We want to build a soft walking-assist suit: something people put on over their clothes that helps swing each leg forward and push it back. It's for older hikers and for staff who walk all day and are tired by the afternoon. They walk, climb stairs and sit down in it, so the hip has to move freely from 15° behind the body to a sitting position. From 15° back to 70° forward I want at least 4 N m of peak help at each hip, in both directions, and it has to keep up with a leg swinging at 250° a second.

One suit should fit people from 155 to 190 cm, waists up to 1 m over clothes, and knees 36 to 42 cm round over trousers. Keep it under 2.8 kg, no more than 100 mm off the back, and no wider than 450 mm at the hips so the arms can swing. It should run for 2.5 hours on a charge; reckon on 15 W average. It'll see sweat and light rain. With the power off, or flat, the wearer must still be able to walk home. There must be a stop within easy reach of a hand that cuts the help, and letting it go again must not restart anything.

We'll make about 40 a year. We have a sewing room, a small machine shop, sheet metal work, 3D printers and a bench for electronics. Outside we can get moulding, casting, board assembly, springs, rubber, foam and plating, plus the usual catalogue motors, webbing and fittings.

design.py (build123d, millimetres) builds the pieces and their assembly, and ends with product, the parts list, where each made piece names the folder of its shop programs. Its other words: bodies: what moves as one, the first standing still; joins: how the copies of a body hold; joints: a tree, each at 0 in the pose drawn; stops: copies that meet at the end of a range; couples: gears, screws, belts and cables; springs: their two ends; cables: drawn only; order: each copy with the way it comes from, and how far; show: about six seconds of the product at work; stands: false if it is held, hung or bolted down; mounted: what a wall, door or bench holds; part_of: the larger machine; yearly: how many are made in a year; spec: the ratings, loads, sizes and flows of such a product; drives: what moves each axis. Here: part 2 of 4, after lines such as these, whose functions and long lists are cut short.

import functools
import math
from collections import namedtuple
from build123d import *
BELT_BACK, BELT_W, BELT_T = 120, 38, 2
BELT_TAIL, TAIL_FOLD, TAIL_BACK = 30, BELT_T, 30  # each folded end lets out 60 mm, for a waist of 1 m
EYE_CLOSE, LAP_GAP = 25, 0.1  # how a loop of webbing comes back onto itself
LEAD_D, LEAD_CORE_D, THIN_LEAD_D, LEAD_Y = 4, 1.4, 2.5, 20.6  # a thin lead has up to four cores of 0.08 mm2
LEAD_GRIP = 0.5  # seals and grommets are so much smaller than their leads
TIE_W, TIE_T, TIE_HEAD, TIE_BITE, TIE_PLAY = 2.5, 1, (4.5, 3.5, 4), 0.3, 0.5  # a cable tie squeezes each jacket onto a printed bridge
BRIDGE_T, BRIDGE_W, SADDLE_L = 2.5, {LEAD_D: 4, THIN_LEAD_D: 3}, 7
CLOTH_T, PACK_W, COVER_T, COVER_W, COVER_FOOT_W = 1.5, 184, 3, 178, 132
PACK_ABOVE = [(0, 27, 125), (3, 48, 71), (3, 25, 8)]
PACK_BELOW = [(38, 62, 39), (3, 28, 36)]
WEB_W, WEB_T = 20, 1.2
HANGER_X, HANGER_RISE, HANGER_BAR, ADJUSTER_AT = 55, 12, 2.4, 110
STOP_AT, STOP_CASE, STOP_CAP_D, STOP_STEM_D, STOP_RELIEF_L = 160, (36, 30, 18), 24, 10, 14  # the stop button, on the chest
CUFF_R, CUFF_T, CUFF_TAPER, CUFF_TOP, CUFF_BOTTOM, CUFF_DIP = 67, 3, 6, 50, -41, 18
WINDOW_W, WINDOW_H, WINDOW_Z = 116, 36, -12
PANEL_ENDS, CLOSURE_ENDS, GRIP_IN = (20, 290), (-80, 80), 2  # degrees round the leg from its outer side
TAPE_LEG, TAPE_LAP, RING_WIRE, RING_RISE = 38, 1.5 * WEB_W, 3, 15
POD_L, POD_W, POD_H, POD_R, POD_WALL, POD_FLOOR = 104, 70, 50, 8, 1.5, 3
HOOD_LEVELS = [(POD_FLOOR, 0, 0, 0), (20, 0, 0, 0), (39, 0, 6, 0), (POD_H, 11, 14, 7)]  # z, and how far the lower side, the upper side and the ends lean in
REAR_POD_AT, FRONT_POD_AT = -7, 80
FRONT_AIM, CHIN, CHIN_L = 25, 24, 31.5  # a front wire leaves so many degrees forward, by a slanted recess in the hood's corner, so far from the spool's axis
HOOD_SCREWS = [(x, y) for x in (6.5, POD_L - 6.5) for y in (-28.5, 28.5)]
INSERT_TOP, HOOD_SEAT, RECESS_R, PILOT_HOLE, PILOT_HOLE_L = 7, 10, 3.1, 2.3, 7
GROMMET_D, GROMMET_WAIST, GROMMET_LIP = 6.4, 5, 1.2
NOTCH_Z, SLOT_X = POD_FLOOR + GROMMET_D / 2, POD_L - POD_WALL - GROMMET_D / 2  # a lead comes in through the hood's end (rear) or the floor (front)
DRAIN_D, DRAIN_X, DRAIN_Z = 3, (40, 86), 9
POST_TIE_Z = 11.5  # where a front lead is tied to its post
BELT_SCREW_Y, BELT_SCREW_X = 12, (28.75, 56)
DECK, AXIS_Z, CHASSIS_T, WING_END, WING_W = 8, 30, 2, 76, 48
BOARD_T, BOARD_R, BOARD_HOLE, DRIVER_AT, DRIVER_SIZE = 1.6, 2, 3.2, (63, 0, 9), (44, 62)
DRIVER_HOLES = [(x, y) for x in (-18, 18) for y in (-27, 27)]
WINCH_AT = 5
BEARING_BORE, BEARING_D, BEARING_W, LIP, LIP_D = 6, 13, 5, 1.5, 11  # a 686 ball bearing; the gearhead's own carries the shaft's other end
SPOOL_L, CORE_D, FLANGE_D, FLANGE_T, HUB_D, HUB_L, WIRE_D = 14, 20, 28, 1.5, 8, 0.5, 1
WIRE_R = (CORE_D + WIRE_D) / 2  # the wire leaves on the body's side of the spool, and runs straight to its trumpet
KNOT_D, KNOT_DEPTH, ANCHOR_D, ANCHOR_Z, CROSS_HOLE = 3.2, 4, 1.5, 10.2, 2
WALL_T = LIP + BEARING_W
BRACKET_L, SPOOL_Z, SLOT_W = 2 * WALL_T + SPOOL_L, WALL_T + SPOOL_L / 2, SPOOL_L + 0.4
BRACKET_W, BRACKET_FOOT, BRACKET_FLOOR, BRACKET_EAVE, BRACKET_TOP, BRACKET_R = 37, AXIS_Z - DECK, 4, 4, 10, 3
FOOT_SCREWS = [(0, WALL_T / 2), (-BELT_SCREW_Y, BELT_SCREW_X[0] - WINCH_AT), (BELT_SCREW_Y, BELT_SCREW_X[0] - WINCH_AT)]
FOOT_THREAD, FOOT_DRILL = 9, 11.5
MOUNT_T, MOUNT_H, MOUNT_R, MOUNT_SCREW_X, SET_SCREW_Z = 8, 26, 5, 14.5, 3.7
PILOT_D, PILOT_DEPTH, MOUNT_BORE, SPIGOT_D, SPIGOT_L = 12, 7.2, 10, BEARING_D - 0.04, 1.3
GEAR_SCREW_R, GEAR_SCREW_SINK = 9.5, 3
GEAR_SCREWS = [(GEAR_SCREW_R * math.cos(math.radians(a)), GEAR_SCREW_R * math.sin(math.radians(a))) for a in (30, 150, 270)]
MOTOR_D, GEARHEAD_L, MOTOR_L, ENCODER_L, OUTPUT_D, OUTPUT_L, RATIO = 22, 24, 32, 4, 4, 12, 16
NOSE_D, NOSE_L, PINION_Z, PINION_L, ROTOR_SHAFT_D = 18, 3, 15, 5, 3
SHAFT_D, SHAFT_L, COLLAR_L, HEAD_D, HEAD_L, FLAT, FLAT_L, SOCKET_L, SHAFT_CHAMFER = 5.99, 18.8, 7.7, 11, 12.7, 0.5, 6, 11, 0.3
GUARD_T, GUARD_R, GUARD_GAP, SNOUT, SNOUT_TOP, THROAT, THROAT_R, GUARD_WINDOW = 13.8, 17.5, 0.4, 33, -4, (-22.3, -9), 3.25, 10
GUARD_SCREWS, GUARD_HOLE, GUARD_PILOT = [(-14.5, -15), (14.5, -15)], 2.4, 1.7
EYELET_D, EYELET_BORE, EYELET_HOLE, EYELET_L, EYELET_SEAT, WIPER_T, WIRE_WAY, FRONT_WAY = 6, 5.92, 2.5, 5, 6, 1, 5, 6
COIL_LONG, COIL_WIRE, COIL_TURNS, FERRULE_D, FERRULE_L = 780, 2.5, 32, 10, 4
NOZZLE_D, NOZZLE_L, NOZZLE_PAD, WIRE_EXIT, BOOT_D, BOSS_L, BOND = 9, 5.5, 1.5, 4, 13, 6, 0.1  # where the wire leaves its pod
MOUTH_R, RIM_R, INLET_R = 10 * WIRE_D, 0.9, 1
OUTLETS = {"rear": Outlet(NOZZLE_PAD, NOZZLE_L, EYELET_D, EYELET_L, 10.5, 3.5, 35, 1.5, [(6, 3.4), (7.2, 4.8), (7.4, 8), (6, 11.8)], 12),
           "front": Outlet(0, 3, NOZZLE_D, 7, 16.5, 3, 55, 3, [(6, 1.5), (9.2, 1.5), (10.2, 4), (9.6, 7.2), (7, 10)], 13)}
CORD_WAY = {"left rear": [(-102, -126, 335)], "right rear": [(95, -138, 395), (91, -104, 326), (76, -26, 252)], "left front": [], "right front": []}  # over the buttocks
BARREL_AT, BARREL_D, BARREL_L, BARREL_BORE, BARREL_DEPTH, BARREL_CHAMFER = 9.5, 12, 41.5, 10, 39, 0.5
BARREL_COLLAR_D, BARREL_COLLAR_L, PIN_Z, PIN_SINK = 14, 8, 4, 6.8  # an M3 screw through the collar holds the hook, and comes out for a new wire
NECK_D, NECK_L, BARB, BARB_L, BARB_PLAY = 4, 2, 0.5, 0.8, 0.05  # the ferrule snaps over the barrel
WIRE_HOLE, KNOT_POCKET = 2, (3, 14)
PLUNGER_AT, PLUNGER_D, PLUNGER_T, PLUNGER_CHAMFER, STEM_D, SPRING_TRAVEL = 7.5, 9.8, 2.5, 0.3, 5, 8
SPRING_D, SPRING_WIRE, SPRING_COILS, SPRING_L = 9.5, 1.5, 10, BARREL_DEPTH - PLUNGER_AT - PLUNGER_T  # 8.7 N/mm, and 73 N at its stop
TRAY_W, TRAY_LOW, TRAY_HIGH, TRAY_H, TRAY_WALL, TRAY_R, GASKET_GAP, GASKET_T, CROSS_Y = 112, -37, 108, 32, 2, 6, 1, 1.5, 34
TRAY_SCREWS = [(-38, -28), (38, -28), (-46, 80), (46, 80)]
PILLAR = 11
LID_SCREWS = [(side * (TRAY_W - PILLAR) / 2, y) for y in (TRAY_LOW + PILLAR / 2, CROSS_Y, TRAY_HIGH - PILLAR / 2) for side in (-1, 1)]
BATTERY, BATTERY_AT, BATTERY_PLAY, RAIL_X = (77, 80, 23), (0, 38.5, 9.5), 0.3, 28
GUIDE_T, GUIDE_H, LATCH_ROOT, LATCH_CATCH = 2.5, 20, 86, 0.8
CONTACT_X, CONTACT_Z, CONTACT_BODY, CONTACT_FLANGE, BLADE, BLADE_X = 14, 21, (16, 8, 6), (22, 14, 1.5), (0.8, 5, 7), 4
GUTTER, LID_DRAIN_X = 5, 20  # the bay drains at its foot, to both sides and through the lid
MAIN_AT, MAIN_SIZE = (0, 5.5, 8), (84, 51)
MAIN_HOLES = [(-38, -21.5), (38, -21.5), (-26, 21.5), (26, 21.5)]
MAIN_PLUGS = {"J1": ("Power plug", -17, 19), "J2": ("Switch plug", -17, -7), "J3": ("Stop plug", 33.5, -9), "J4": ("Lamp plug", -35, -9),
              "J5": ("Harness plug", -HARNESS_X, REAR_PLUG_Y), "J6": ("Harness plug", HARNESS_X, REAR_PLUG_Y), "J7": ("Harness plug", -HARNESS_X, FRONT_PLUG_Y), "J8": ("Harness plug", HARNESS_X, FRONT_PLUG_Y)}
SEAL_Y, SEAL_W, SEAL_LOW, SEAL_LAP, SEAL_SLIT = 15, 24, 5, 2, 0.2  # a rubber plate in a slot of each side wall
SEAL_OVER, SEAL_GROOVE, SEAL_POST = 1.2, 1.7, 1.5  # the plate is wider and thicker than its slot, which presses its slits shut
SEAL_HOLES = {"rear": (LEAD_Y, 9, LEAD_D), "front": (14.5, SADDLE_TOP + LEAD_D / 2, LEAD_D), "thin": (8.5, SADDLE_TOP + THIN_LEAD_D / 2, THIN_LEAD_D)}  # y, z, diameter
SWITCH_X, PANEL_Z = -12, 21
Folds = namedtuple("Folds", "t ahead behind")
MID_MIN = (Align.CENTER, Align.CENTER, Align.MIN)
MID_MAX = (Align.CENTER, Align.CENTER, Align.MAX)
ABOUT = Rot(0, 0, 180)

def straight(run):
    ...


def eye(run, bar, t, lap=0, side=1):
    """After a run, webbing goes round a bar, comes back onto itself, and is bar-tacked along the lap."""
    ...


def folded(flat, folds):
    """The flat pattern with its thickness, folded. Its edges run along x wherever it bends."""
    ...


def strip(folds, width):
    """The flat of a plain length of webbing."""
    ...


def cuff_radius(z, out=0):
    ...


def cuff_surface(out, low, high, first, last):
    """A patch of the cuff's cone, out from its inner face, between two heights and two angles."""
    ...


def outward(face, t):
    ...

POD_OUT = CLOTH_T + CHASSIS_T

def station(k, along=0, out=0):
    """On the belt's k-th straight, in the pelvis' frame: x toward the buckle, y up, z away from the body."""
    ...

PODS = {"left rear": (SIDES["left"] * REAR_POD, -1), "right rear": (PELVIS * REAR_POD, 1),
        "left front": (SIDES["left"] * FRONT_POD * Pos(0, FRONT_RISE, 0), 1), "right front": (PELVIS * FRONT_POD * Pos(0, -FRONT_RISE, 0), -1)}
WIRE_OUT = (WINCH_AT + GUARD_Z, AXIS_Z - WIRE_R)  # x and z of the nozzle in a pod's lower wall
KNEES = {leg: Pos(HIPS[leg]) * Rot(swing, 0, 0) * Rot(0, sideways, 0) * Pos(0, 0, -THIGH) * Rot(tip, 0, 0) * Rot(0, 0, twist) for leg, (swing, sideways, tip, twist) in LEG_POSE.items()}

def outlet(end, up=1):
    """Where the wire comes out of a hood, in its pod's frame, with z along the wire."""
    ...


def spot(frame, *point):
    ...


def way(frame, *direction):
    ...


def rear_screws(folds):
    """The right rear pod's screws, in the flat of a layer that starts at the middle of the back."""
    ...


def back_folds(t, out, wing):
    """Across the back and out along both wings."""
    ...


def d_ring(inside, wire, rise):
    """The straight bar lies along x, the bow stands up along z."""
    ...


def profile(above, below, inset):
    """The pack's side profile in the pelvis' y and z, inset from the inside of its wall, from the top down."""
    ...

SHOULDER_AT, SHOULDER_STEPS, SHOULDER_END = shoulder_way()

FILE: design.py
def make_strap_hanger():  # a closed loop round the belt, which also keeps its folded end
    near, far, wall, reach = -BELT_T / 2 - 0.2, 2.5 * BELT_T + LAP_GAP + 2 * TAIL_FOLD + 0.2, 2, BELT_W + 2
    with BuildPart() as hanger:
        with BuildSketch(Plane.XZ):
            with Locations((-reach / 2, (near + far) / 2)):
                RectangleRounded(reach + 2 * wall, far - near + 2 * wall, wall)
                Rectangle(reach, far - near, mode=Mode.SUBTRACT)
        extrude(amount=7, both=True)
        with BuildSketch():
            with Locations((HANGER_RISE / 2 + 1.5, 0)):
                RectangleRounded(HANGER_RISE + 1, WEB_W + 8, 1.5)
            with Locations((HANGER_RISE + 1, 0)):
                Rectangle(12, WEB_W + 3, mode=Mode.SUBTRACT)
        extrude(amount=HANGER_BAR / 2 + 0.1, both=True)
        with Locations((HANGER_RISE, 0, 0)):
            Cylinder(HANGER_BAR / 2, WEB_W + 4, rotation=(90, 0, 0))
    return hanger.part


STOP = SHOULDER_END * Pos(-STOP_AT, 0, 0)


def make_stop_case():  # its back is a clip that grips the webbing
    with BuildPart() as case:
        with BuildSketch(Plane.XY.offset(-WEB_T / 2 - 2)):
            RectangleRounded(*STOP_CASE[:2], 6)
        extrude(amount=STOP_CASE[2] + WEB_T / 2 + 2)
        fillet(case.edges().group_by(Axis.Z)[-1], 2)
        with Locations((0, WEB_W / 2 + 0.2, 0)):
            Box(STOP_CASE[0], STOP_CASE[1], WEB_T - 0.1, align=(Align.CENTER, Align.MAX, Align.CENTER), mode=Mode.SUBTRACT)
        with Locations(Pos(STOP_CASE[0] / 2, 0, STOP_CASE[2] / 2) * Rot(0, 90, 0)):
            Cone(3.5, 2, STOP_RELIEF_L, align=MID_MIN)  # holds the lead, and eases its bend
        with Locations((0, 0, STOP_CASE[2])):
            Hole(STOP_STEM_D / 2 + 0.02, 10)
    return case.part


def make_stop_button():
    with BuildPart() as button:
        with Locations((0, 0, STOP_CASE[2] + 3)):
            Cylinder(STOP_CAP_D / 2, 6, align=MID_MIN)
            Cylinder(STOP_STEM_D / 2, 10, align=MID_MAX)
        fillet(button.edges().group_by(Axis.Z)[-1], 4)
    return button.part


# ---------------------------------------------------------------- Knee cuffs
@functools.cache
def cuff_face(out, first, last):
    """A layer of the cuff between two angles: high at the two tabs, low at the sides."""
    rim = cuff_radius(CUFF_TOP)
    with BuildPart() as cutters:
        with BuildSketch(Plane.XZ):
            with Locations((0, WINDOW_Z)):
                Ellipse(WINDOW_W / 2, WINDOW_H / 2)
        extrude(amount=2 * rim, both=True)
        with BuildSketch(Plane.YZ):
            with BuildLine():
                ThreePointArc((-rim, CUFF_TOP), (0, CUFF_TOP - CUFF_DIP), (rim, CUFF_TOP))
                Polyline((rim, CUFF_TOP), (2 * rim, CUFF_TOP + 20), (-2 * rim, CUFF_TOP + 20), (-rim, CUFF_TOP))
            make_face()
        extrude(amount=2 * rim, both=True)
    return cuff_surface(out, CUFF_BOTTOM, CUFF_TOP - 0.5, first, last).cut(*cutters.solids()).faces()[0]


def cuff_band(keep):  # two panels, seamed through the windows' tips
    return cuff_face(0, *PANEL_ENDS).split(Plane.XY.offset(WINDOW_Z), keep).face()


def make_thigh_band():
    with BuildPart() as band:
        add(outward(cuff_band(Keep.TOP), CUFF_T))
    return band.part


def make_calf_band():
    with BuildPart() as band:
        add(outward(cuff_band(Keep.BOTTOM), CUFF_T))
    return band.part


GRIP_T = 0.5
GRIP = (-GRIP_T, 11, 26, PANEL_ENDS[0] + GRIP_IN, PANEL_ENDS[1] - GRIP_IN)  # out, low, high, first and last angle


def make_cuff_closure():  # sewn to one end of both panels; its two tongues hook anywhere on their loop face, above and below the window
    with BuildPart() as closure:
        add(outward(cuff_face(CUFF_T, *CLOSURE_ENDS), CLOTH_T))
    return closure.part


def make_grip_band():
    with BuildPart() as band:
        add(outward(cuff_surface(*GRIP), GRIP_T))
    return band.part


TAPE = Folds(WEB_T, eye(0, RING_WIRE, WEB_T, TAPE_LAP), straight(TAPE_LEG))
# The middle of the ring's bar above the rear tab: x along the bar, z up the cuff's side
TAB = Pos(0, -cuff_radius(CUFF_TOP), CUFF_TOP) * Rot(CUFF_TAPER, 0, 0) * Pos(0, 0.3 - CUFF_T - WEB_T - RING_WIRE / 2, 3)


def flat_load_tape():
    return strip(TAPE, WEB_W)


def make_load_tape():
    with BuildPart() as tape:
        add(folded(flat_load_tape(), TAPE))
    return tape.part


def make_cuff_ring():  # 20 mm webbing passes
    return d_ring(WEB_W + 1, RING_WIRE, RING_RISE)


# ---------------------------------------------------------------- Cords
HOOK_R, HOOK_WALL, HOOK_T, HOOK_MOUTH, TANG_W = 4, 3.5, 3, 3.4, 9.5  # the tang's corners centre it in the barrel
HOOK_EYE = HOOK_R - RING_WIRE / 2 - 0.12


def make_snap_hook():
    with BuildPart() as hook:
        with BuildSketch(Plane.YZ):
            with Locations((0, HOOK_EYE)):
                Circle(HOOK_R + HOOK_WALL)
                Rectangle(TANG_W, BARREL_AT + PLUNGER_AT - HOOK_EYE, align=(Align.CENTER, Align.MIN))
                Circle(HOOK_R, mode=Mode.SUBTRACT)
                Rectangle(2 * HOOK_R, HOOK_MOUTH, align=(Align.MIN, Align.MIN), mode=Mode.SUBTRACT)
            with Locations((0, BARREL_AT + PIN_Z)):
                Circle(1.55, mode=Mode.SUBTRACT)
        extrude(amount=HOOK_T / 2, both=True)
    return hook.part


def make_hook_gate():
    with BuildPart() as gate:
        Box(HOOK_T - 0.6, 0.6, HOOK_MOUTH, align=MID_MIN)
    return gate.part


def stud(d, neck_l, play=0):
    """A neck with a barb at its end; with play, the socket that snaps over it."""
    neck, tip = d / 2 + play, neck_l + BARB_L + play
    with BuildPart() as part:
        with BuildSketch(Plane.XZ):
            Polygon((0, 0), (neck, 0), (neck, neck_l - play), (neck + BARB, neck_l - play), (neck, tip), (0, tip), align=None)
        revolve(axis=Axis.Z)
    return part.part


def make_spring_barrel():
    nipple = stud(NECK_D, NECK_L)
    with BuildPart() as barrel:
        Cylinder(BARREL_D / 2, BARREL_L, align=MID_MIN)
        Cylinder(BARREL_COLLAR_D / 2, BARREL_COLLAR_L, align=MID_MIN)
        rims = barrel.edges().filter_by(GeomType.CIRCLE)
        chamfer([*rims.group_by(SortBy.RADIUS)[-1], rims.sort_by(Axis.Z)[-1]], BARREL_CHAMFER)
        Cylinder(BARREL_BORE / 2, BARREL_DEPTH, align=MID_MIN, mode=Mode.SUBTRACT)
        add(Pos(0, 0, BARREL_L) * nipple)
        Cylinder(WIRE_HOLE / 2, BARREL_L + NECK_L + BARB_L, align=MID_MIN, mode=Mode.SUBTRACT)
        with Locations(BARREL_SCREW):
            CounterSinkHole(1.5, PIN_SINK / 2, BARREL_COLLAR_D, 90)  # M3
    return barrel.part


BARREL_SCREW = Pos(BARREL_COLLAR_D / 2, 0, PIN_Z) * Rot(0, 90, 0)
PLUNGER_L = PLUNGER_T + SPRING_L - SPRING_TRAVEL


def make_plunger():  # the wire's stop bead
    with BuildPart() as plunger:
        Cylinder(PLUNGER_D / 2, PLUNGER_T, align=MID_MIN)
        Cylinder(STEM_D / 2, PLUNGER_L, align=MID_MIN)
        chamfer(plunger.edges().group_by(Axis.Z)[-1], PLUNGER_CHAMFER)
        Cylinder(ANCHOR_D / 2, PLUNGER_L, align=MID_MIN, mode=Mode.SUBTRACT)
        Cylinder(KNOT_POCKET[0] / 2, KNOT_POCKET[1], align=MID_MIN, mode=Mode.SUBTRACT)
    return plunger.part


def make_series_spring():
    with BuildPart() as spring:
        Cylinder(SPRING_D / 2, SPRING_L, align=MID_MIN)
        Cylinder(SPRING_D / 2 - SPRING_WIRE, SPRING_L, align=MID_MIN, mode=Mode.SUBTRACT)
    return spring.part


def mouth_z(end):
    """Where a trumpet begins to flare, over its hood."""
    size = OUTLETS[end]
    return size.seat + size.flange_l - size.lip_r - (MOUTH_R - size.lip_r) * math.sin(math.radians(size.bell))


def lip(end, target):
    """Where a wire that heads for a target leaves the bell, and its direction there, in the outlet's frame."""
    point, bend = Vector(0, 0, mouth_z(end)), MOUTH_R + WIRE_D / 2
    aside = Vector(target.X, target.Y, 0).normalized()
    for _ in range(3):
        toward = (target - point).normalized()
        point = aside * (EYELET_HOLE / 2 + MOUTH_R - bend * toward.Z) + Vector(0, 0, mouth_z(end) + bend * toward.dot(aside))
    return point, toward


def cord_places(axis):
    """The tab, the ring and the hook of a cord, which swing toward its way, and where it leaves its pod."""
    (leg, end), (pod, up) = axis.split(), PODS[axis]
    tab = KNEES[leg] * (ABOUT if end == "front" else Location()) * TAB
    leaves = pod * outlet(end, up)
    aim = Plane(tab).to_local_coords(Vector(CORD_WAY[axis][-1]) if CORD_WAY[axis] else spot(leaves, *lip(end, Plane(leaves).to_local_coords(tab.position))[0]))
    bow = (WEB_W + 1 + RING_WIRE) / 2
    ring = tab * Rot(math.degrees(math.atan2(-aim.Y, aim.Z)), 0, 0)
    hook = ring * Pos(0, 0, RING_RISE - bow) * Rot(0, math.degrees(math.asin(aim.X / aim.length)), 0) * Pos(0, 0, bow)
    return tab, ring, hook, leaves


CORDS = {axis: namedtuple("Cord", "tab ring hook leaves")(*cord_places(axis)) for axis in PODS}


def cord_line(axis):
    """The taut wire from the trumpet's lip to the ferrule, in the frame where the cord leaves its pod."""
    cord = CORDS[axis]
    foot = cord.leaves.inverse() * cord.hook * Pos(0, 0, BARREL_AT + BARREL_L)
    points = [*(Plane(cord.leaves).to_local_coords(Vector(p)) for p in CORD_WAY[axis]), spot(foot, 0, 0, FERRULE_L / 2)]
    start, toward = lip(axis.split()[1], points[0])
    return Edge.make_spline([start, *points], tangents=[toward, way(foot, 0, 0, -1)]), foot


def coil_guard(axis):
    """A stretched plastic coil; the wire runs through it. Its boot is captive behind the trumpet's flange, out of the wire's way."""
    (wire, foot), size = cord_line(axis), OUTLETS[axis.split()[1]]
    line = wire.trim(size.coil_start / wire.length, 1)
    count, across = 8 * COIL_TURNS, Vector(0, 1, 0)
    points = [Vector(0, -r, z).rotate(Axis.Z, 180 * k / len(size.pigtail)) for k, (r, z) in enumerate(size.pigtail)]
    radius = math.sqrt(COIL_LONG ** 2 - line.length ** 2) / (2 * math.pi * COIL_TURNS)  # it narrows as it is drawn out
    for k in range(count + 1):
        along = line % (k / count)
        across = (across - along * across.dot(along)).normalized()
        points.append(line @ (k / count) + across.rotate(Axis((0, 0, 0), along), 45 * k) * radius)
    helix = Edge.make_spline(points)
    turns = [helix.trim(k / COIL_TURNS, (k + 1) / COIL_TURNS) for k in range(COIL_TURNS)]
    boot, socket = tube(BOOT_D, NOZZLE_D + 2 * BARB_PLAY, size.seat - size.boot - BARB_PLAY), stud(NECK_D, NECK_L, BARB_PLAY)
    with BuildPart() as coil:
        with BuildSketch(Plane(helix @ 0, z_dir=helix % 0)):
            Circle(COIL_WIRE / 2)
        sweep(path=Wire(turns), is_frenet=True)
        add(Pos(0, 0, size.boot) * boot)
        with Locations(foot):
            Cylinder(FERRULE_D / 2, FERRULE_L, align=MID_MIN)
            Cylinder(EYELET_HOLE / 2, FERRULE_L, align=MID_MIN, mode=Mode.SUBTRACT)
        add(foot * socket, mode=Mode.SUBTRACT)
    return coil.part


def make_left_rear_coil():
    return coil_guard("left rear")


def make_right_rear_coil():
    return coil_guard("right rear")


def make_left_front_coil():
    return coil_guard("left front")


def make_right_front_coil():
    return coil_guard("right front")


# ---------------------------------------------------------------- Winch
def bracket_outline():
    half = BRACKET_W / 2
    with BuildSketch() as outline:
        Polygon((-half, -BRACKET_FOOT), (half, -BRACKET_FOOT), (half, BRACKET_EAVE), (half / 2, BRACKET_TOP), (-half / 2, BRACKET_TOP), (-half, BRACKET_EAVE), align=None)
        fillet(outline.vertices().filter_by_position(Axis.Y, 0, BRACKET_TOP), BRACKET_R)
    return outline.sketch


def make_winch_bracket():
    with BuildPart() as bracket:
        extrude(bracket_outline(), BRACKET_L)
        with Locations((0, 0, BRACKET_L)):
            CounterBoreHole(LIP_D / 2, BEARING_D / 2, BRACKET_L - LIP)  # 13 H7 in one pass, for the bearing and the mount's spigot
        chamfer(bracket.edges().filter_by(GeomType.CIRCLE).group_by(Axis.Z)[-1].sort_by(SortBy.LENGTH)[-1], 0.3)
        with Locations((0, BRACKET_FLOOR - BRACKET_FOOT, WALL_T)):
            Box(BRACKET_W, 40, SLOT_W, align=(Align.CENTER, Align.MIN, Align.MIN), mode=Mode.SUBTRACT)
        with Locations([(side * MOUNT_SCREW_X, 0, BRACKET_L) for side in (-1, 1)]):
            Cylinder(1.5, WALL_T, align=MID_MAX, mode=Mode.SUBTRACT)  # M3
        with Locations(GUARD_SCREWS):
            Cylinder(GUARD_HOLE / 2, WALL_T, align=MID_MIN, mode=Mode.SUBTRACT)
        with Locations([Pos(x, -BRACKET_FOOT, z) * Rot(-90, 0, 0) for x, z in FOOT_SCREWS]):
            Cylinder(1.5, FOOT_THREAD, align=MID_MIN, mode=Mode.SUBTRACT)  # M3
            Cylinder(1.25, FOOT_DRILL, align=MID_MIN, mode=Mode.SUBTRACT)
    return bracket.part


def mount_outline():
    with BuildSketch() as outline:
        RectangleRounded(BRACKET_W, MOUNT_H, MOUNT_R)
    return outline.sketch


def make_motor_mount():
    with BuildPart() as mount:
        extrude(mount_outline(), MOUNT_T)
        Cylinder(SPIGOT_D / 2, SPIGOT_L, align=MID_MAX)  # centres in the bracket's bore
        chamfer(mount.edges().group_by(Axis.Z)[0], 0.3)
        with Locations((0, 0, MOUNT_T)):
            CounterBoreHole(MOUNT_BORE / 2, PILOT_D / 2, PILOT_DEPTH)  # 12 H7, for the gearhead's pilot
        with Locations([(side * MOUNT_SCREW_X, 0) for side in (-1, 1)]):
            Cylinder(1.7, MOUNT_T, align=MID_MIN, mode=Mode.SUBTRACT)
        with Locations(GEAR_SCREWS):
            Cylinder(1.1, MOUNT_T, align=MID_MIN, mode=Mode.SUBTRACT)
            Cylinder(2.1, GEAR_SCREW_SINK, align=MID_MIN, mode=Mode.SUBTRACT)
        with Locations(Pos(0, 0, SET_SCREW_Z) * Rot(-90, 0, 0)):
            Cylinder(1.7, MOUNT_H, align=MID_MIN, mode=Mode.SUBTRACT)  # lets the set screw in
    return mount.part


def make_spool():
    with BuildPart() as spool:
        with BuildSketch(Plane.XZ):
            half = [(BEARING_BORE / 2, 0), (HUB_D / 2, 0), (HUB_D / 2, HUB_L), (FLANGE_D / 2, HUB_L), (FLANGE_D / 2, HUB_L + FLANGE_T), (CORE_D / 2, HUB_L + FLANGE_T)]
            Polygon(*half, *[(r, SPOOL_L - z) for r, z in half[::-1]], align=None)
        revolve(axis=Axis.Z)
        with Locations(Pos(CORE_D / 2, 0, ANCHOR_Z) * Rot(0, 90, 0)):
            CounterBoreHole(ANCHOR_D / 2, KNOT_D / 2, KNOT_DEPTH, CORE_D)  # the wire goes through spool and shaft, and its knot sinks into the core
        with Locations(Pos(CORE_D / 2 - KNOT_DEPTH, 0, ANCHOR_Z) * Rot(0, -90, 0)):
            Cone(KNOT_D / 2, 0, 0.3 * KNOT_D, align=MID_MIN, mode=Mode.SUBTRACT)  # the drill's point
        with Locations(Pos(0, 0, SPOOL_L / 2) * Rot(-90, 0, 0)):
            Cylinder(1.5, CORE_D / 2, align=MID_MIN, mode=Mode.SUBTRACT)  # M3
    return spool.part


# The shaft's zero is its shoulder on the spool; the head lies toward +z. The gearhead locates it, and the bearing floats in its seat.
SHOULDER_Z = WALL_T + SPOOL_L
SOCKET_SCREW_Z, CROSS_HOLE_Z = BRACKET_L + SET_SCREW_Z - SHOULDER_Z, ANCHOR_Z - SPOOL_L
END_THREAD, END_DRILL = 6, 8


def make_spool_shaft():
    with BuildPart() as shaft:
        with BuildSketch(Plane.XZ):
            Polygon((0, -SHAFT_L), (SHAFT_D / 2, -SHAFT_L), (SHAFT_D / 2, 0), (HUB_D / 2, 0), (HUB_D / 2, COLLAR_L), (HEAD_D / 2, COLLAR_L), (HEAD_D / 2, HEAD_L), (0, HEAD_L), align=None)
        revolve(axis=Axis.Z)
        ends = shaft.edges().filter_by(GeomType.CIRCLE).sort_by(Axis.Z)
        chamfer([ends[0], ends[-1]], SHAFT_CHAMFER)
        with Locations((0, 0, HEAD_L)):
            Cylinder(OUTPUT_D / 2, SOCKET_L, align=MID_MAX, mode=Mode.SUBTRACT)  # 4 H7, for the gearhead's shaft
        with Locations((0, 0, -SHAFT_L)):
            Cylinder(1.5, END_THREAD, align=MID_MIN, mode=Mode.SUBTRACT)  # M3
            Cylinder(1.25, END_DRILL, align=MID_MIN, mode=Mode.SUBTRACT)
        with Locations(Pos(0, 0, SOCKET_SCREW_Z) * Rot(-90, 0, 0)):
            Cylinder(1.5, HEAD_D, align=MID_MIN, mode=Mode.SUBTRACT)  # M3
        with Locations((0, 0, CROSS_HOLE_Z)):
            Cylinder(CROSS_HOLE / 2, HEAD_D, rotation=(0, 90, 0), mode=Mode.SUBTRACT)
        with Locations((0, BEARING_BORE / 2 - FLAT, SPOOL_Z - SHOULDER_Z)):
            Box(SHAFT_D, 2, FLAT_L, align=(Align.CENTER, Align.MIN, Align.CENTER), mode=Mode.SUBTRACT)
    return shaft.part


def guard_outline():
    """The snout points to -x; two screws hold the guard to the bracket's far wall."""
    with BuildSketch() as outline:
        with BuildLine():
            hood = CenterArc((0, 0), GUARD_R, 0, 128)
            FilletPolyline(hood @ 1, (-SNOUT, SNOUT_TOP), (-SNOUT, -GUARD_R), (GUARD_R, -GUARD_R), hood @ 0, radius=2)
        make_face()
    return outline.sketch


def guard_room():
    """Close round the flanges, with a channel along the wire, toward the eyelet."""
    with BuildSketch() as room:
        Circle(FLANGE_D / 2 + GUARD_GAP)
        SlotCenterPoint((THROAT[0] / 2, THROAT[1]), THROAT, 2 * THROAT_R)
        fillet(room.vertices().filter_by_position(Axis.X, -FLANGE_D / 2, -THROAT_R), 1)
    return room.sketch


def make_spool_guard():
    with BuildPart() as guard:
        extrude(guard_outline(), GUARD_T / 2, both=True)
        extrude(guard_room(), GUARD_T, both=True, mode=Mode.SUBTRACT)
        with Locations(GUARD_SCREWS):
            Cylinder(GUARD_PILOT / 2, GUARD_T, mode=Mode.SUBTRACT)
        with Locations(Pos(-SNOUT, -WIRE_R, 0) * Rot(0, 90, 0)):
            Cylinder(EYELET_BORE / 2, EYELET_SEAT, align=MID_MIN, mode=Mode.SUBTRACT)  # the eyelet is pressed in
            Cylinder(WIRE_WAY / 2, SNOUT + THROAT[0], align=MID_MIN, mode=Mode.SUBTRACT)
        with Locations(Rot(-90, 0, 0)):
            Cylinder(GUARD_WINDOW / 2, GUARD_R + 1, align=MID_MIN, mode=Mode.SUBTRACT)  # reaches the set screw and the knot: a new wire goes in with only the hood off
    return guard.part


def front_guard_outline():
    """Its nose is a flat, square to the wire, which leaves toward -x and forward."""
    with BuildSketch() as outline:
        with BuildLine():
            hood = CenterArc((0, 0), GUARD_R, 0, 180 - FRONT_AIM)
            toe = hood @ 1 + (hood % 1) * (((hood @ 1).Y + GUARD_R) / math.cos(math.radians(FRONT_AIM)))
            FilletPolyline(hood @ 1, toe, (GUARD_R, -GUARD_R), hood @ 0, radius=2)
        make_face()
    return outline.sketch


FRONT_NOSE = Rot(0, 0, -FRONT_AIM) * Pos(-GUARD_R, -WIRE_R, 0) * Rot(0, 90, 0)  # on the wire, looking in
FRONT_WAY_L = 14


def make_front_guard():
    with BuildPart() as guard:
        extrude(front_guard_outline(), GUARD_T / 2, both=True)
        Cylinder(FLANGE_D / 2 + GUARD_GAP, GUARD_T, mode=Mode.SUBTRACT)
        with Locations(GUARD_SCREWS):
            Cylinder(GUARD_PILOT / 2, GUARD_T, mode=Mode.SUBTRACT)
        with Locations(FRONT_NOSE):
            Cylinder(FRONT_WAY / 2, FRONT_WAY_L, align=MID_MIN, mode=Mode.SUBTRACT)  # the wire passes free, from either flange
        with Locations(Rot(-90, 0, 0)):
            Cylinder(GUARD_WINDOW / 2, GUARD_R + 1, align=MID_MIN, mode=Mode.SUBTRACT)
    return guard.part


def make_eyelet():
    with BuildPart() as eyelet:
        Cylinder(EYELET_D / 2, EYELET_L, align=MID_MIN)
        Cylinder(EYELET_HOLE / 2, EYELET_L, align=MID_MIN, mode=Mode.SUBTRACT)
        fillet(eyelet.edges().filter_by(GeomType.CIRCLE).group_by(SortBy.RADIUS)[0], 1.6)
    return eyelet.part


def trumpet(end):
    """Its zero is the underside of its flange."""
    size = OUTLETS[end]
    bore, shank, flange = EYELET_HOLE / 2, size.shank_d / 2, size.flange_d / 2
    with BuildPart() as guide:
        with BuildSketch(Plane.XZ):
            with BuildLine():
                bell = JernArc((bore, mouth_z(end) - size.seat), (0, 1), MOUTH_R, -size.bell)
                mouth = JernArc(bell @ 1, bell % 1, size.lip_r, size.bell - 90)
                FilletPolyline(mouth @ 1, (flange, size.flange_l), (flange, 0), radius=RIM_R)
                Polyline((flange, 0), (shank, 0), (shank, -size.shank_l))
                FilletPolyline((shank, -size.shank_l), (bore, -size.shank_l), bell @ 0, radius=INLET_R)
            make_face()
        revolve(axis=Axis.Z)
    return guide.part


def make_trumpet():
    return trumpet("rear")


def make_front_trumpet():
    return trumpet("front")


def flat_wiper():
    with BuildSketch() as flat:
        Circle(EYELET_BORE / 2)
        Circle(WIRE_D / 2 - 0.1, mode=Mode.SUBTRACT)  # hugs the wire
    return flat.sketch


def make_wiper():
    with BuildPart() as wiper:
        extrude(flat_wiper(), WIPER_T)
    return wiper.part


def make_wire_winding():
    with BuildPart() as winding:
        with BuildSketch(Plane.XZ):
            with Locations([(WIRE_R, ANCHOR_Z - k * 0.95 * WIRE_D) for k in range(6)]):
                Circle(WIRE_D / 2)
        revolve(axis=Axis.Z)
    return winding.part


def tube(outer, inner, long):
    with BuildPart() as ring:
        Cylinder(outer / 2, long, align=MID_MIN)
        Cylinder(inner / 2, long, align=MID_MIN, mode=Mode.SUBTRACT)
    return ring.part


def make_bearing_inner():
    return tube(8.2, BEARING_BORE, BEARING_W)


def make_bearing_outer():
    return tube(BEARING_D, 8.6, BEARING_W)


# The gearmotor's zero is its mounting face; the output points to -z.
GEARHEAD_HOLES = [(side * x, side * y) for x, y in GEAR_SCREWS for side in (1, -1)]


def make_gearhead():
    with BuildPart() as case:
        Cylinder(MOTOR_D / 2, GEARHEAD_L, align=MID_MIN)
        chamfer(case.edges().filter_by(GeomType.CIRCLE), 0.4)
        Cylinder(PILOT_D / 2 - 0.01, 1.5, align=MID_MAX)
        Cylinder(OUTPUT_D / 2 + 0.02, 3 * GEARHEAD_L, mode=Mode.SUBTRACT)
        with Locations((0, 0, 6)):
            Cylinder(NOSE_D / 2, GEARHEAD_L - 6, align=MID_MIN, mode=Mode.SUBTRACT)  # ends in M18 x 0.5, for the motor's nose
        with Locations(GEARHEAD_HOLES):
            Cylinder(1, 4, align=MID_MIN, mode=Mode.SUBTRACT)  # M2
    return case.part


def make_gearhead_output():
    with BuildPart() as output:
        with Locations((0, 0, -OUTPUT_L)):
            Cylinder(OUTPUT_D / 2 - 0.01, OUTPUT_L + 7, align=MID_MIN)
        with Locations((0, OUTPUT_D / 2 - FLAT, -OUTPUT_L)):
            Box(OUTPUT_D, 1, OUTPUT_L - 2.5, align=(Align.CENTER, Align.MIN, Align.MIN), mode=Mode.SUBTRACT)
        with Locations((0, 0, 6.1)):
            Cylinder(8.5, PINION_Z + PINION_L - 6, align=MID_MIN)  # the planet carriers
        with Locations((0, 0, PINION_Z - 0.5)):
            Cylinder(2.7, PINION_L + 1, align=MID_MIN, mode=Mode.SUBTRACT)
    return output.part


def make_sun_pinion():
    return tube(5, ROTOR_SHAFT_D + 0.03, PINION_L)  # bonded to the motor's shaft


LEAD_Z = GEARHEAD_L + MOTOR_L - 6


def make_motor_stator():
    with BuildPart() as stator:
        with Locations((0, 0, GEARHEAD_L)):
            Cylinder(MOTOR_D / 2, MOTOR_L, align=MID_MIN)
        chamfer(stator.edges().filter_by(GeomType.CIRCLE), 0.4)
        with Locations((0, 0, GEARHEAD_L)):
            Cylinder(NOSE_D / 2, NOSE_L, align=MID_MAX)  # M18 x 0.5
        with Locations((0.5 - MOTOR_D / 2, 0, LEAD_Z)):
            Box(2, 6, 6)  # where the three phases leave
        with Locations((0, 0, GEARHEAD_L + MOTOR_L / 2)):
            Cylinder(5, MOTOR_L - 8, mode=Mode.SUBTRACT)
            Cylinder(ROTOR_SHAFT_D / 2 + 0.02, MOTOR_L + 2 * NOSE_L, mode=Mode.SUBTRACT)
    return stator.part


def make_motor_rotor():
    with BuildPart() as rotor:
        with Locations((0, 0, GEARHEAD_L + MOTOR_L / 2)):
            Cylinder(4.6, MOTOR_L - 8.2)
        with Locations((0, 0, PINION_Z)):
            Cylinder(ROTOR_SHAFT_D / 2, GEARHEAD_L + MOTOR_L + 1.5 - PINION_Z, align=MID_MIN)
    return rotor.part


def make_motor_encoder():
    with BuildPart() as encoder:
        with Locations((0, 0, GEARHEAD_L + MOTOR_L)):
            Cylinder(MOTOR_D / 2 - 0.5, ENCODER_L, align=MID_MIN)
            Cylinder(3, 2, align=MID_MIN, mode=Mode.SUBTRACT)
        chamfer(encoder.edges().group_by(Axis.Z)[-1], 0.8)
    return encoder.part

# ---------------------------------------------------------------- Pod shells and driver
def pod_outline(inset, z, lower=0, upper=0, end=0):
    with BuildSketch(Plane.XY.offset(z)) as outline:
        with Locations((POD_L / 2, (lower - upper) / 2)):
            RectangleRounded(POD_L - 2 * (inset + end), POD_W - 2 * inset - lower - upper, POD_R - inset)
    return outline.sketch.face()


def hood_body(inset):
    *walls, knee, roof = HOOD_LEVELS
    levels = [*walls, (knee[0] - 0.4 * inset, *knee[1:]), (roof[0] - inset, *(lean - 0.4 * inset for lean in roof[1:]))]
    return Solid.make_loft([pod_outline(inset, *level).outer_wire() for level in levels], ruled=True)


def hood_corners(z, r):
    """The four corners, rounded about their screws."""
    with BuildSketch(Plane.XY.offset(z)) as corners:
        with Locations([(x + math.copysign(2 * r, x - POD_L / 2), y + math.copysign(2 * r, y)) for x, y in HOOD_SCREWS]):
            RectangleRounded(6 * r, 6 * r, r)
    return corners.sketch


def hood_shell(outer, room):
    with BuildPart() as hood:
        extrude(hood_corners(INSERT_TOP, RECESS_R + POD_WALL), POD_H)
        add(outer, mode=Mode.INTERSECT)
        add(outer - room)
        extrude(hood_corners(HOOD_SEAT, RECESS_R), POD_H, mode=Mode.SUBTRACT)  # the screws are reached from outside
        with Locations([(x, y, HOOD_SEAT) for x, y in HOOD_SCREWS]):
            Hole(1.7, HOOD_SEAT - INSERT_TOP)
        with Locations([(x, -POD_W / 2, DRAIN_Z) for x in DRAIN_X]):
            Cylinder(DRAIN_D / 2, 3 * POD_WALL, rotation=(90, 0, 0), mode=Mode.SUBTRACT)  # drains, in the lowest wall
    return hood.part


@functools.cache
def make_right_hand_hood():
    shell, leaves = hood_shell(hood_body(0), hood_body(POD_WALL)), outlet("rear")
    with BuildPart() as hood:
        add(shell)
        with Locations((leaves.position.X, -POD_W / 2, POD_FLOOR)):
            Box(17, NOZZLE_PAD, WIRE_OUT[1] + 8 - POD_FLOOR, align=(Align.CENTER, Align.MAX, Align.MIN))  # spreads the wire's side pull
        with Locations(leaves):
            Cylinder(NOZZLE_D / 2, NOZZLE_L, align=MID_MIN)
        with Locations(leaves * Pos(0, 0, NOZZLE_L)):
            CounterBoreHole(WIRE_EXIT / 2, EYELET_D / 2 + BOND, EYELET_L, NOZZLE_L + POD_WALL + 0.5)  # the trumpet is bonded in
        with BuildSketch(Plane.YZ):
            with Locations((LEAD_Y, POD_FLOOR)):
                SlotCenterToCenter(2 * (NOTCH_Z - POD_FLOOR), GROMMET_WAIST, rotation=90)  # comes down over the lead's grommet
        extrude(amount=POD_WALL + 1, mode=Mode.SUBTRACT)
    return hood.part


def make_left_hand_hood():
    with BuildPart() as hood:
        mirror(make_right_hand_hood(), Plane.XZ)
    return hood.part


def chin(inset):
    """The recess in a front hood's lower corner, which keeps the trumpet above the hood's underside."""
    return outlet("front") * Pos(CHIN_L - WIRE_OUT[0] + inset, 0, -inset) * Solid.make_box(POD_L, POD_L, POD_H, Plane((-POD_L, -POD_L / 2, 0)))


FRONT_SOCKET = OUTLETS["front"].shank_l - OUTLETS["front"].seat


@functools.cache
def make_left_front_hood():
    shell, leaves = hood_shell(hood_body(0) - chin(0), hood_body(POD_WALL) - chin(POD_WALL)), outlet("front")
    with BuildPart() as hood:
        add(shell)
        with Locations(leaves):
            Cylinder(BOOT_D / 2 + 1, BOSS_L, align=MID_MAX)  # spreads the wire's side pull
            CounterBoreHole(WIRE_EXIT / 2, NOZZLE_D / 2 + BOND, FRONT_SOCKET, BOSS_L)  # the trumpet is bonded in
            Hole(EYELET_D / 2, FRONT_SOCKET + WIPER_T)  # and shuts the wiper in
    return hood.part


def make_right_front_hood():
    with BuildPart() as hood:
        mirror(make_left_front_hood(), Plane.XZ)
    return hood.part


# A tie's zero is the middle of its lead, which runs along x and lies on a bridge toward -z.
def cable_tie(d):
    """Drawn tight round lead and bridge, with its head toward +y."""
    with BuildSketch() as inside:
        with BuildLine():
            CenterArc((0, 0), d / 2 - TIE_BITE, 0, 360)
            Polyline([(side * BRIDGE_W[d] / 2, -d / 2 - drop) for side, drop in ((-1, 0), (-1, BRIDGE_T), (1, BRIDGE_T), (1, 0))])
        make_hull()
    with BuildPart() as tie:
        with BuildSketch(Plane.YZ):
            offset(inside.sketch, TIE_T)
            add(inside.sketch, mode=Mode.SUBTRACT)
        extrude(amount=TIE_W / 2, both=True)
        with Locations((0, BRIDGE_W[d] / 2 + TIE_T / 4, TIE_PLAY - d / 2)):
            Box(*TIE_HEAD, align=(Align.CENTER, Align.MIN, Align.MIN))
    return tie.part


def make_lead_tie():
    return cable_tie(LEAD_D)


def make_thin_lead_tie():
    return cable_tie(THIN_LEAD_D)


def tie_way(d):
    """The tunnel that a tie takes round its bridge, open on the side of its head."""
    room = TIE_T + TIE_PLAY
    with BuildPart() as tunnel:
        with Locations((0, SADDLE_L / 2, -d / 2)):
            Box(TIE_W + TIE_PLAY, BRIDGE_W[d] + 2 * room + SADDLE_L, BRIDGE_T + room, align=MID_MAX)
        with Locations((0, 0, -d / 2)):
            Box(TIE_W + TIE_PLAY, BRIDGE_W[d], BRIDGE_T, align=MID_MAX, mode=Mode.SUBTRACT)
    return tunnel.part


def post_tie(side):
    """In a pod, on the lead that comes up through the floor."""
    return Plane((SLOT_X, side * LEAD_Y, POST_TIE_Z), x_dir=(0, 0, side), z_dir=(1, 0, 0)).location


def make_pod_base():
    lip, holes = POD_WALL + 0.3, [(DRIVER_AT[0] + x, y) for x, y in DRIVER_HOLES]
    inserts, feet = [(BELT_SCREW_X[1], side * BELT_SCREW_Y) for side in (-1, 1)], [(WINCH_AT + z, x) for x, z in FOOT_SCREWS]
    with BuildPart() as base:
        extrude(pod_outline(0, 0), POD_FLOOR)
        with BuildSketch(Plane.XY.offset(POD_FLOOR)):  # lips that centre the hood
            with Locations([(POD_L / 2, side * (POD_W / 2 - lip - 0.75)) for side in (-1, 1)]):
                Rectangle(POD_L - 28, 1.5)
            with Locations((lip + 0.75, 0), (POD_L - lip - 0.75, 0)):
                Rectangle(1.5, 32)
        extrude(amount=2)
        with Locations((WINCH_AT + BRACKET_L / 2, 0, 0)):
            Box(BRACKET_L, BRACKET_W, DECK, align=MID_MIN)
        with Locations([(WINCH_AT + BRACKET_L - 5, side * (BRACKET_W / 2 + 0.5), 0) for side in (-1, 1)]):
            Box(10, 2, DECK, align=MID_MIN)
        with Locations([(WINCH_AT + BRACKET_L - 5, side * (BRACKET_W / 2 + 0.85), DECK) for side in (-1, 1)]):
            Box(10, 1.3, 1.6, align=MID_MIN)  # keys that square the bracket
        with Locations(holes):
            Cylinder(3.4, DRIVER_AT[2], align=MID_MIN)
        with Locations(*inserts, *HOOD_SCREWS):
            Cylinder(4, INSERT_TOP, align=MID_MIN)
        face, foot, top = SLOT_X - LEAD_D / 2, SLOT_X - GROMMET_D / 2 - 0.3, POST_TIE_Z + SADDLE_L / 2
        for side in (-1, 1):  # posts for a front lead's tie, stepped back round the grommet
            with BuildSketch(Plane.XZ.offset(-side * LEAD_Y)):
                Polygon((face - top + POD_FLOOR, POD_FLOOR), (foot, POD_FLOOR), (foot, POD_FLOOR + 2), (face, POD_FLOOR + 4), (face, top), (face - SADDLE_L, top), align=None)
            extrude(amount=BRIDGE_W[LEAD_D] / 2, both=True)
            add(post_tie(side) * tie_way(LEAD_D), mode=Mode.SUBTRACT)
        with Locations([(x, y, INSERT_TOP) for x, y in HOOD_SCREWS]):
            Hole(2, 6)  # M3 inserts
        with Locations([(x, y, DRIVER_AT[2]) for x, y in holes]):
            Hole(PILOT_HOLE / 2, PILOT_HOLE_L)
        with Locations([(x, y, INSERT_TOP) for x, y in inserts]):
            CounterBoreHole(1.7, 2, 4)
        with Locations(feet[1:]):
            Cylinder(1.7, DECK, align=MID_MIN, mode=Mode.SUBTRACT)
        with Locations(Pos(feet[0]) * Rot(180, 0, 0)):
            CounterSinkHole(1.7, 3.4, DECK, 90)
        for width, depth in ((GROMMET_WAIST, POD_FLOOR), (GROMMET_D + 0.4, POD_FLOOR - POD_WALL)):  # a front lead's grommet slides into the upper slot, and the hood shuts it in
            with BuildSketch():
                with Locations([(POD_L, side * LEAD_Y) for side in (-1, 1)]):
                    SlotCenterToCenter(2 * (POD_L - SLOT_X), width)
            extrude(amount=depth, mode=Mode.SUBTRACT)
    return base.part


def make_grommet():  # grips its lead
    with BuildPart() as grommet:
        Cylinder(GROMMET_D / 2, POD_WALL + 2 * GROMMET_LIP)
        Cylinder(GROMMET_D, POD_WALL, mode=Mode.SUBTRACT)
        Cylinder(GROMMET_WAIST / 2, POD_WALL)
        Cylinder((LEAD_D - LEAD_GRIP) / 2, 10, mode=Mode.SUBTRACT)
    return grommet.part


def bare_board(size, holes):
    with BuildPart() as board:
        with BuildSketch():
            RectangleRounded(*size, BOARD_R)
            with Locations(holes):
                Circle(BOARD_HOLE / 2, mode=Mode.SUBTRACT)
        extrude(amount=BOARD_T)
    return board.part


def make_driver_board():
    return bare_board(DRIVER_SIZE, DRIVER_HOLES)


# Header and plug, mated: header (x, y, z), plug (x, y, z)
MICRO_FIT = ((9.6, 7.4, 9.9), (6.9, 6.9, 17.6))
PLUGS = {"Bus plug": MICRO_FIT, "Harness plug": MICRO_FIT, "Motor plug": ((12.6, 4.4, 9.9), (9.9, 4, 17.6)), "Sensor plug": ((13.2, 4.2, 4), (11.2, 3.6, 7.3)),
         "Power plug": ((7.9, 8.5, 3.2), (7.9, 7, 16.5)), "Switch plug": ((7.4, 5.8, 7), (5.8, 4.2, 9.8)), "Lamp plug": ((9.9, 5.8, 7), (8.3, 4.2, 9.8)),
         "Stop plug": ((12.5, 6.4, 7.6), (10.5, 4.4, 9.8))}


def mated(name):
    header, plug = PLUGS[name]
    with BuildPart() as pair:
        Box(*header, align=MID_MIN)
        Box(*plug, align=MID_MIN)
        with Locations((0, plug[1] / 2, plug[2] - 1)):
            Box(3, 2, plug[2] / 2, align=MID_MAX)  # latch and key
    return pair.part


# ---------------------------------------------------------------- Chassis and electronics box
CHASSIS = back_folds(CHASSIS_T, CLOTH_T, WING_END + REAR_POD_AT)
TRAY_MIDDLE, TRAY_L, LID_Z = (TRAY_LOW + TRAY_HIGH) / 2, TRAY_HIGH - TRAY_LOW, TRAY_H + GASKET_GAP


def flat_chassis():
    with BuildSketch() as flat:
        with Locations((0, TRAY_MIDDLE - 8)):
            Rectangle(TRAY_W, TRAY_L - 20)
        add(strip(CHASSIS, WING_W))
        fillet(flat.vertices(), 5)
        with Locations((0, 0)):
            RectangleRounded(58, 42, 8, mode=Mode.SUBTRACT)
        with Locations((0, 56)):
            RectangleRounded(74, 44, 8, mode=Mode.SUBTRACT)
        with Locations(TRAY_SCREWS):
            Circle(2.25, mode=Mode.SUBTRACT)
        with Locations([(side * x, y) for x, y in rear_screws(CHASSIS) for side in (-1, 1)]):
            Circle(1.7, mode=Mode.SUBTRACT)
    return flat.sketch


def make_chassis():
    with BuildPart() as chassis:
        add(folded(flat_chassis(), CHASSIS))
    return chassis.part


def tray_outline(inset=0, low=TRAY_LOW, high=TRAY_HIGH):
    """The box's outline, or what lies of it between two heights."""
    with BuildSketch() as outline:
        with Locations((0, TRAY_MIDDLE)):
            RectangleRounded(TRAY_W - 2 * inset, TRAY_L - 2 * inset, TRAY_R - inset)
        with Locations((0, (low + high) / 2)):
            Rectangle(2 * TRAY_W, high - low, mode=Mode.INTERSECT)
    return outline.sketch


TRAY_BOSS, LID_STOP_D, RIB_X, RIB_T, CROSS_RIB = 8.6, 6.4, 35, 3, (90, 3, 8)
ROOM_TOP, BAY_FOOT = CROSS_Y - TRAY_WALL / 2, CROSS_Y + TRAY_WALL / 2
PANEL = Pos(0, TRAY_LOW, PANEL_Z) * Rot(90, 0, 0)
CONTACT = Pos(CONTACT_X, BAY_FOOT, CONTACT_Z) * Rot(-90, 0, 0)
SEAL_X = (TRAY_W - TRAY_WALL) / 2
TIE_X = TRAY_W / 2 + SEAL_POST + SADDLE_L / 2


def tray_tie(side, hole):
    """Outside a lead seal, so that no pull reaches the seal or the cores."""
    y, z, _ = SEAL_HOLES[hole]
    return Pos(side * TIE_X, y, z) * (ABOUT if hole == "thin" else Location())


def make_tray():
    posts = [(x + MAIN_AT[0], y + MAIN_AT[1]) for x, y in MAIN_HOLES]
    inner, outer = BATTERY[0] / 2 + BATTERY_PLAY, BATTERY[0] / 2 + BATTERY_PLAY + GUIDE_T
    catch, barb = BATTERY_AT[1] + BATTERY[1] + 0.1, BATTERY[0] / 2 - LATCH_CATCH
    with BuildPart() as tray:
        extrude(tray_outline(), TRAY_H)
        extrude(tray_outline(low=CROSS_Y + PILLAR / 2), LID_Z)  # round the bay the lid lies on the walls
        for room in (tray_outline(TRAY_WALL, high=ROOM_TOP), tray_outline(TRAY_WALL, low=BAY_FOOT)):
            extrude(Pos(0, 0, TRAY_WALL) * room, LID_Z, mode=Mode.SUBTRACT)
        with Locations((0, TRAY_HIGH, TRAY_WALL)):
            Box(2 * outer, 3 * TRAY_WALL, LID_Z, align=MID_MIN, mode=Mode.SUBTRACT)  # the bay's mouth
        with Locations((inner - 1, LATCH_ROOT, 0)):
            Box(GUIDE_T + 4, TRAY_L, LID_Z, align=Align.MIN, mode=Mode.SUBTRACT)  # room for the latch
        with BuildSketch():  # the battery's guides; the right one runs on as its latch, which a thumb bends aside
            Polygon((-outer, CROSS_Y), (-inner, CROSS_Y), (-inner, TRAY_HIGH - 3), (-inner - 1, TRAY_HIGH), (-outer, TRAY_HIGH), align=None)
            Polygon((inner, CROSS_Y), (outer, CROSS_Y), (outer, catch + 6), (inner + 1, catch + 6), (barb, catch + 1), (barb, catch), (inner, catch), align=None)
        extrude(amount=GUIDE_H)
        for side in (-1, 1):  # its rails, each with a stop
            with BuildSketch(Plane.YZ.offset(side * RAIL_X)):
                Polygon((CROSS_Y, 0), (TRAY_HIGH, 0), (TRAY_HIGH, BATTERY_AT[2] - 1), (TRAY_HIGH - 3, BATTERY_AT[2]), BATTERY_AT[1:], (BATTERY_AT[1], GUIDE_H), (CROSS_Y, GUIDE_H), align=None)
            extrude(amount=TRAY_WALL / 2, both=True)
        with BuildSketch():  # pillars for the lid's screws
            with Locations(LID_SCREWS):
                Rectangle(PILLAR, PILLAR)
            add(tray_outline(), mode=Mode.INTERSECT)
        extrude(amount=TRAY_H)
        with Locations(LID_SCREWS):
            Cylinder(LID_STOP_D / 2, LID_Z, align=MID_MIN)  # the lid bears here, so the gasket is squeezed by a third
        with Locations(TRAY_SCREWS):
            Cylinder(5, TRAY_BOSS, align=MID_MIN)
        with Locations(posts):
            Cylinder(3.4, MAIN_AT[2], align=MID_MIN)
        for side in (-1, 1):  # grooved slots for the lead seals, open to the rim
            with Locations((side * SEAL_X, SEAL_Y, 0)):
                Box(TRAY_WALL + 2 * SEAL_POST, SEAL_W + 2 * SEAL_POST, TRAY_H, align=MID_MIN)
            with Locations((side * SEAL_X, SEAL_Y, SEAL_LOW)):
                Box(SEAL_GROOVE, SEAL_W, TRAY_H, align=MID_MIN, mode=Mode.SUBTRACT)
            with Locations((side * SEAL_X, SEAL_Y, SEAL_LOW + SEAL_LAP)):
                Box(TRAY_WALL + 2 * SEAL_POST, SEAL_W - 2 * SEAL_LAP, TRAY_H, align=MID_MIN, mode=Mode.SUBTRACT)
            for y, z, d in SEAL_HOLES.values():  # a saddle under each lead, braced by the slot's post
                with Locations((side * TIE_X, SEAL_Y - SEAL_W / 2 - SEAL_POST, 0)):
                    Box(SADDLE_L, y + BRIDGE_W[d] / 2 - SEAL_Y + SEAL_W / 2 + SEAL_POST, z - d / 2, align=(Align.CENTER, Align.MIN, Align.MIN))
            for hole, (_, _, d) in SEAL_HOLES.items():
                add(tray_tie(side, hole) * tie_way(d), mode=Mode.SUBTRACT)
        with Locations((0, BAY_FOOT, TRAY_WALL)):
            Box(TRAY_W, GUTTER, GUTTER, align=(Align.CENTER, Align.MIN, Align.MIN), mode=Mode.SUBTRACT)  # the gutter, at the lowest edge as the belt tips forward
        with Locations([(x, y, LID_Z) for x, y in LID_SCREWS]):
            Hole(2, 8)  # M3 inserts
        with Locations(TRAY_SCREWS):
            Cylinder(2.5, 7, align=MID_MIN, mode=Mode.SUBTRACT)  # M4 inserts, blind, so that the floor stays closed
        with Locations([(x, y, MAIN_AT[2]) for x, y in posts]):
            Hole(PILOT_HOLE / 2, PILOT_HOLE_L)
        with Locations(PANEL * Pos(SWITCH_X, 0)):
            Box(19.2, 12.9, 3 * TRAY_WALL, mode=Mode.SUBTRACT)
        with Locations(CONTACT):
            Box(CONTACT_BODY[0] + 0.2, CONTACT_BODY[1] + 0.2, TRAY_WALL, align=MID_MAX, mode=Mode.SUBTRACT)
    return tray.part


def flat_lead_seal():  # slit, so that finished leads are laid in before it slides into the tray
    with BuildSketch() as flat:
        with Locations((SEAL_Y, (SEAL_LOW + TRAY_H) / 2)):
            Rectangle(SEAL_W + SEAL_OVER, TRAY_H - SEAL_LOW)
        for y, z, d in SEAL_HOLES.values():
            with Locations((y, z)):
                Circle((d - LEAD_GRIP) / 2, mode=Mode.SUBTRACT)
                Rectangle(SEAL_SLIT, TRAY_H, align=(Align.CENTER, Align.MIN if z > TRAY_H / 2 else Align.MAX), mode=Mode.SUBTRACT)
    return flat.sketch


def make_lead_seal():
    with BuildPart() as seal:
        extrude(flat_lead_seal(), TRAY_WALL, dir=(0, 0, 1))
    return seal.part


def flat_lid_gasket():
    with BuildSketch() as flat:
        add(tray_outline(high=BAY_FOOT))
        add(tray_outline(TRAY_WALL, high=ROOM_TOP), mode=Mode.SUBTRACT)
        with Locations(LID_SCREWS[:4]):  # an eye round each screw
            Circle(PILLAR / 2 - 0.5)
            Circle(LID_STOP_D / 2 + 0.1, mode=Mode.SUBTRACT)
    return flat.sketch


def make_lid_gasket():
    with BuildPart() as gasket:
        extrude(flat_lid_gasket(), GASKET_T)
    return gasket.part


def flat_contact_gasket():  # one behind the contact's flange, squeezed by its barbs; one before it, round the blades, squeezed by the latched battery
    with BuildSketch() as flat:
        Rectangle(*CONTACT_FLANGE[:2])
        Rectangle(*CONTACT_BODY[:2], mode=Mode.SUBTRACT)
    return flat.sketch


def make_contact_gasket():
    with BuildPart() as gasket:
        extrude(flat_contact_gasket(), GASKET_T)
    return gasket.part


LID_AT = station(0, 0, POD_OUT + LID_Z)
LAMP_LEAD_Y, LAMP_LEAD_Z = -2, 31


def make_lid():
    """Two ribs follow the pouch, and carry the cover; two more keep the lid flat on its gasket."""
    bow = profile(PACK_ABOVE[:2], PACK_BELOW[:1], 0.3)
    with BuildPart() as lid:
        for side in (-1, 1):
            rib = Plane.YZ.offset(side * RIB_X - RIB_T / 2) * Face(Wire([*bow.edges(), Edge.make_line(bow @ 1, (0, 0)), Edge.make_line((0, 0), bow @ 0)]))
            add(LID_AT.inverse() * Solid.extrude(rib, (RIB_T, 0, 0)))
        extrude(tray_outline(TRAY_R - 1), 60, mode=Mode.INTERSECT)
        extrude(tray_outline(), TRAY_WALL)
        with Locations([(0, y) for _, y in LID_SCREWS[:4:2]]):
            Box(*CROSS_RIB, align=MID_MIN)
        with Locations((-RIB_X, LAMP_LEAD_Y, LAMP_LEAD_Z - THIN_LEAD_D)):
            Box(2 * RIB_T, 2 * THIN_LEAD_D, LAMP_LEAD_Z, align=MID_MIN, mode=Mode.SUBTRACT)  # the lamps' lead is laid in
        with Locations(LID_SCREWS):
            Cylinder(1.7, TRAY_WALL, align=MID_MIN, mode=Mode.SUBTRACT)
        with Locations([(side * LID_DRAIN_X, BAY_FOOT + GUTTER / 2) for side in (-1, 1)]):
            Cylinder(DRAIN_D / 2, TRAY_WALL, align=MID_MIN, mode=Mode.SUBTRACT)  # drain the bay when the wearer leans back
    return lid.part


def make_main_board():
    with BuildPart() as board:
        add(bare_board(MAIN_SIZE, MAIN_HOLES))
        with Locations([(x + side * 1.98, y + 0.55, BOARD_T) for name, x, y in MAIN_PLUGS.values() if name == "Power plug" for side in (-1, 1)]):
            Hole(0.85)  # the JST VH posts
    return board.part


def make_battery():  # a cased pack, which is charged off the body
    with BuildPart() as battery:
        Box(*BATTERY, align=(Align.CENTER, Align.MIN, Align.MIN))
        fillet(battery.edges().filter_by(Axis.Y), 3)
        with Locations([(CONTACT_X + side * BLADE_X, 0, CONTACT_Z - BATTERY_AT[2]) for side in (-1, 1)]):
            Box(BLADE[0], 2 * BLADE[2] + 2, BLADE[1] + 1, mode=Mode.SUBTRACT)  # sprung sockets, off centre, so that it fits one way only
    return battery.part


def make_battery_contact():
    (wide, _, deep), catch = CONTACT_BODY, GASKET_GAP + TRAY_WALL
    with BuildPart() as contact:
        Box(*CONTACT_FLANGE, align=MID_MIN)
        Box(*CONTACT_BODY, align=MID_MAX)
        with BuildSketch(Plane.XZ):  # the barbs behind the wall
            Polygon((-wide / 2, -deep), (wide / 2, -deep), (wide / 2 + 0.5, -catch), (-wide / 2 - 0.5, -catch), align=None)
        extrude(amount=2, both=True)
        with Locations([(side * BLADE_X, 0, CONTACT_FLANGE[2]) for side in (-1, 1)]):
            Box(*BLADE, align=MID_MIN)
        with Locations([(side * BLADE_X, 0, -deep) for side in (-1, 1)]):
            Box(BLADE[0], 2.8, 3, align=MID_MAX)  # solder tabs
    return contact.part


def make_power_switch():
    with BuildPart() as switch:
        Box(21, 15, 2, align=MID_MIN)
        Box(19, 12.7, 11, align=MID_MAX)
        with Locations((-3.5, 0, 0), (3.5, 0, 0)):
            Box(0.8, 4.8, 17.1, align=MID_MAX)
        with BuildSketch(Plane.XZ):
            Polygon((-8, 2), (8, 2), (8.3, 5), (-8.3, 3), align=None)
        extrude(amount=5, both=True)
    return switch.part


# ---------------------------------------------------------------- Screws
@functools.cache
def screw(kind, d, long):
    """cap: ISO 4762, button: ISO 7380, sunk: ISO 10642, grub: ISO 4026, tapping: pan head for plastics."""
    r, key = d / 2, {2: 1.5, 3: 2.5}[d] if kind == "cap" else 1.5 if kind == "grub" else d / 2 + 0.5
    tip = [(0, -long), (0.2 * r, -long), (r, 0.8 * d - long)] if kind == "tapping" else [(0, -long), (0.76 * r, -long), (r, 0.24 * r - long)]
    head = {"cap": [(r, 0), (0.92 * d, 0), (0.92 * d, d), (0, d)], "button": [(r, 0), (0.95 * d, 0), (0.95 * d, 0.08 * d), (0.87 * d, 0.22 * d), (0.4 * d, 0.55 * d), (0, 0.55 * d)],
            "sunk": [(r, -0.62 * d), (1.12 * d, 0), (0, 0)], "grub": [(r, 0), (0, 0)], "tapping": [(r, 0), (0.95 * d, 0), (0.95 * d, 0.48 * d), (0.62 * d, 0.83 * d), (0, 0.83 * d)]}[kind]
    with BuildPart() as fastener:
        with BuildSketch(Plane.XZ):
            Polygon(*tip, *head, align=None)
        revolve(axis=Axis.Z)
        with BuildSketch(Plane.XY.offset(head[-1][1])):
            if kind == "tapping":
                Rectangle(d, 0.5)
                Rectangle(0.5, d)
            else:
                RegularPolygon(key / 2, 6, major_radius=False)
        extrude(amount=-0.4 * d, mode=Mode.SUBTRACT)
    return fastener.part


@functools.cache
def insert(d, long):
    with BuildPart() as bush:
        Cylinder(d / 2 + 0.5, long, align=MID_MAX)
        Cylinder(d / 2, long, align=MID_MAX, mode=Mode.SUBTRACT)
    return bush.part


WASHER_T = 0.8


def make_shaft_washer():
    return tube(8, 3.2, WASHER_T)


# ---------------------------------------------------------------- Assembly
AXES, LEGS = list(PODS), list(KNEES)
POD_AT = [pod for pod, _ in PODS.values()]
UP = [up for _, up in PODS.values()]
UPRIGHT = [Rot(0, 0, 90 - 90 * up) for up in UP]
UNDER = Rot(180, 0, 0)
RADIAL = Rot(-90, 0, 0)
WINCHES = [pod * Pos(WINCH_AT, 0, AXIS_Z) * Plane.YZ.location for pod in POD_AT]
MOUNTS = [winch * Pos(0, 0, BRACKET_L) for winch in WINCHES]
OUTPUTS = [mount * Pos(0, 0, MOUNT_T) for mount in MOUNTS]
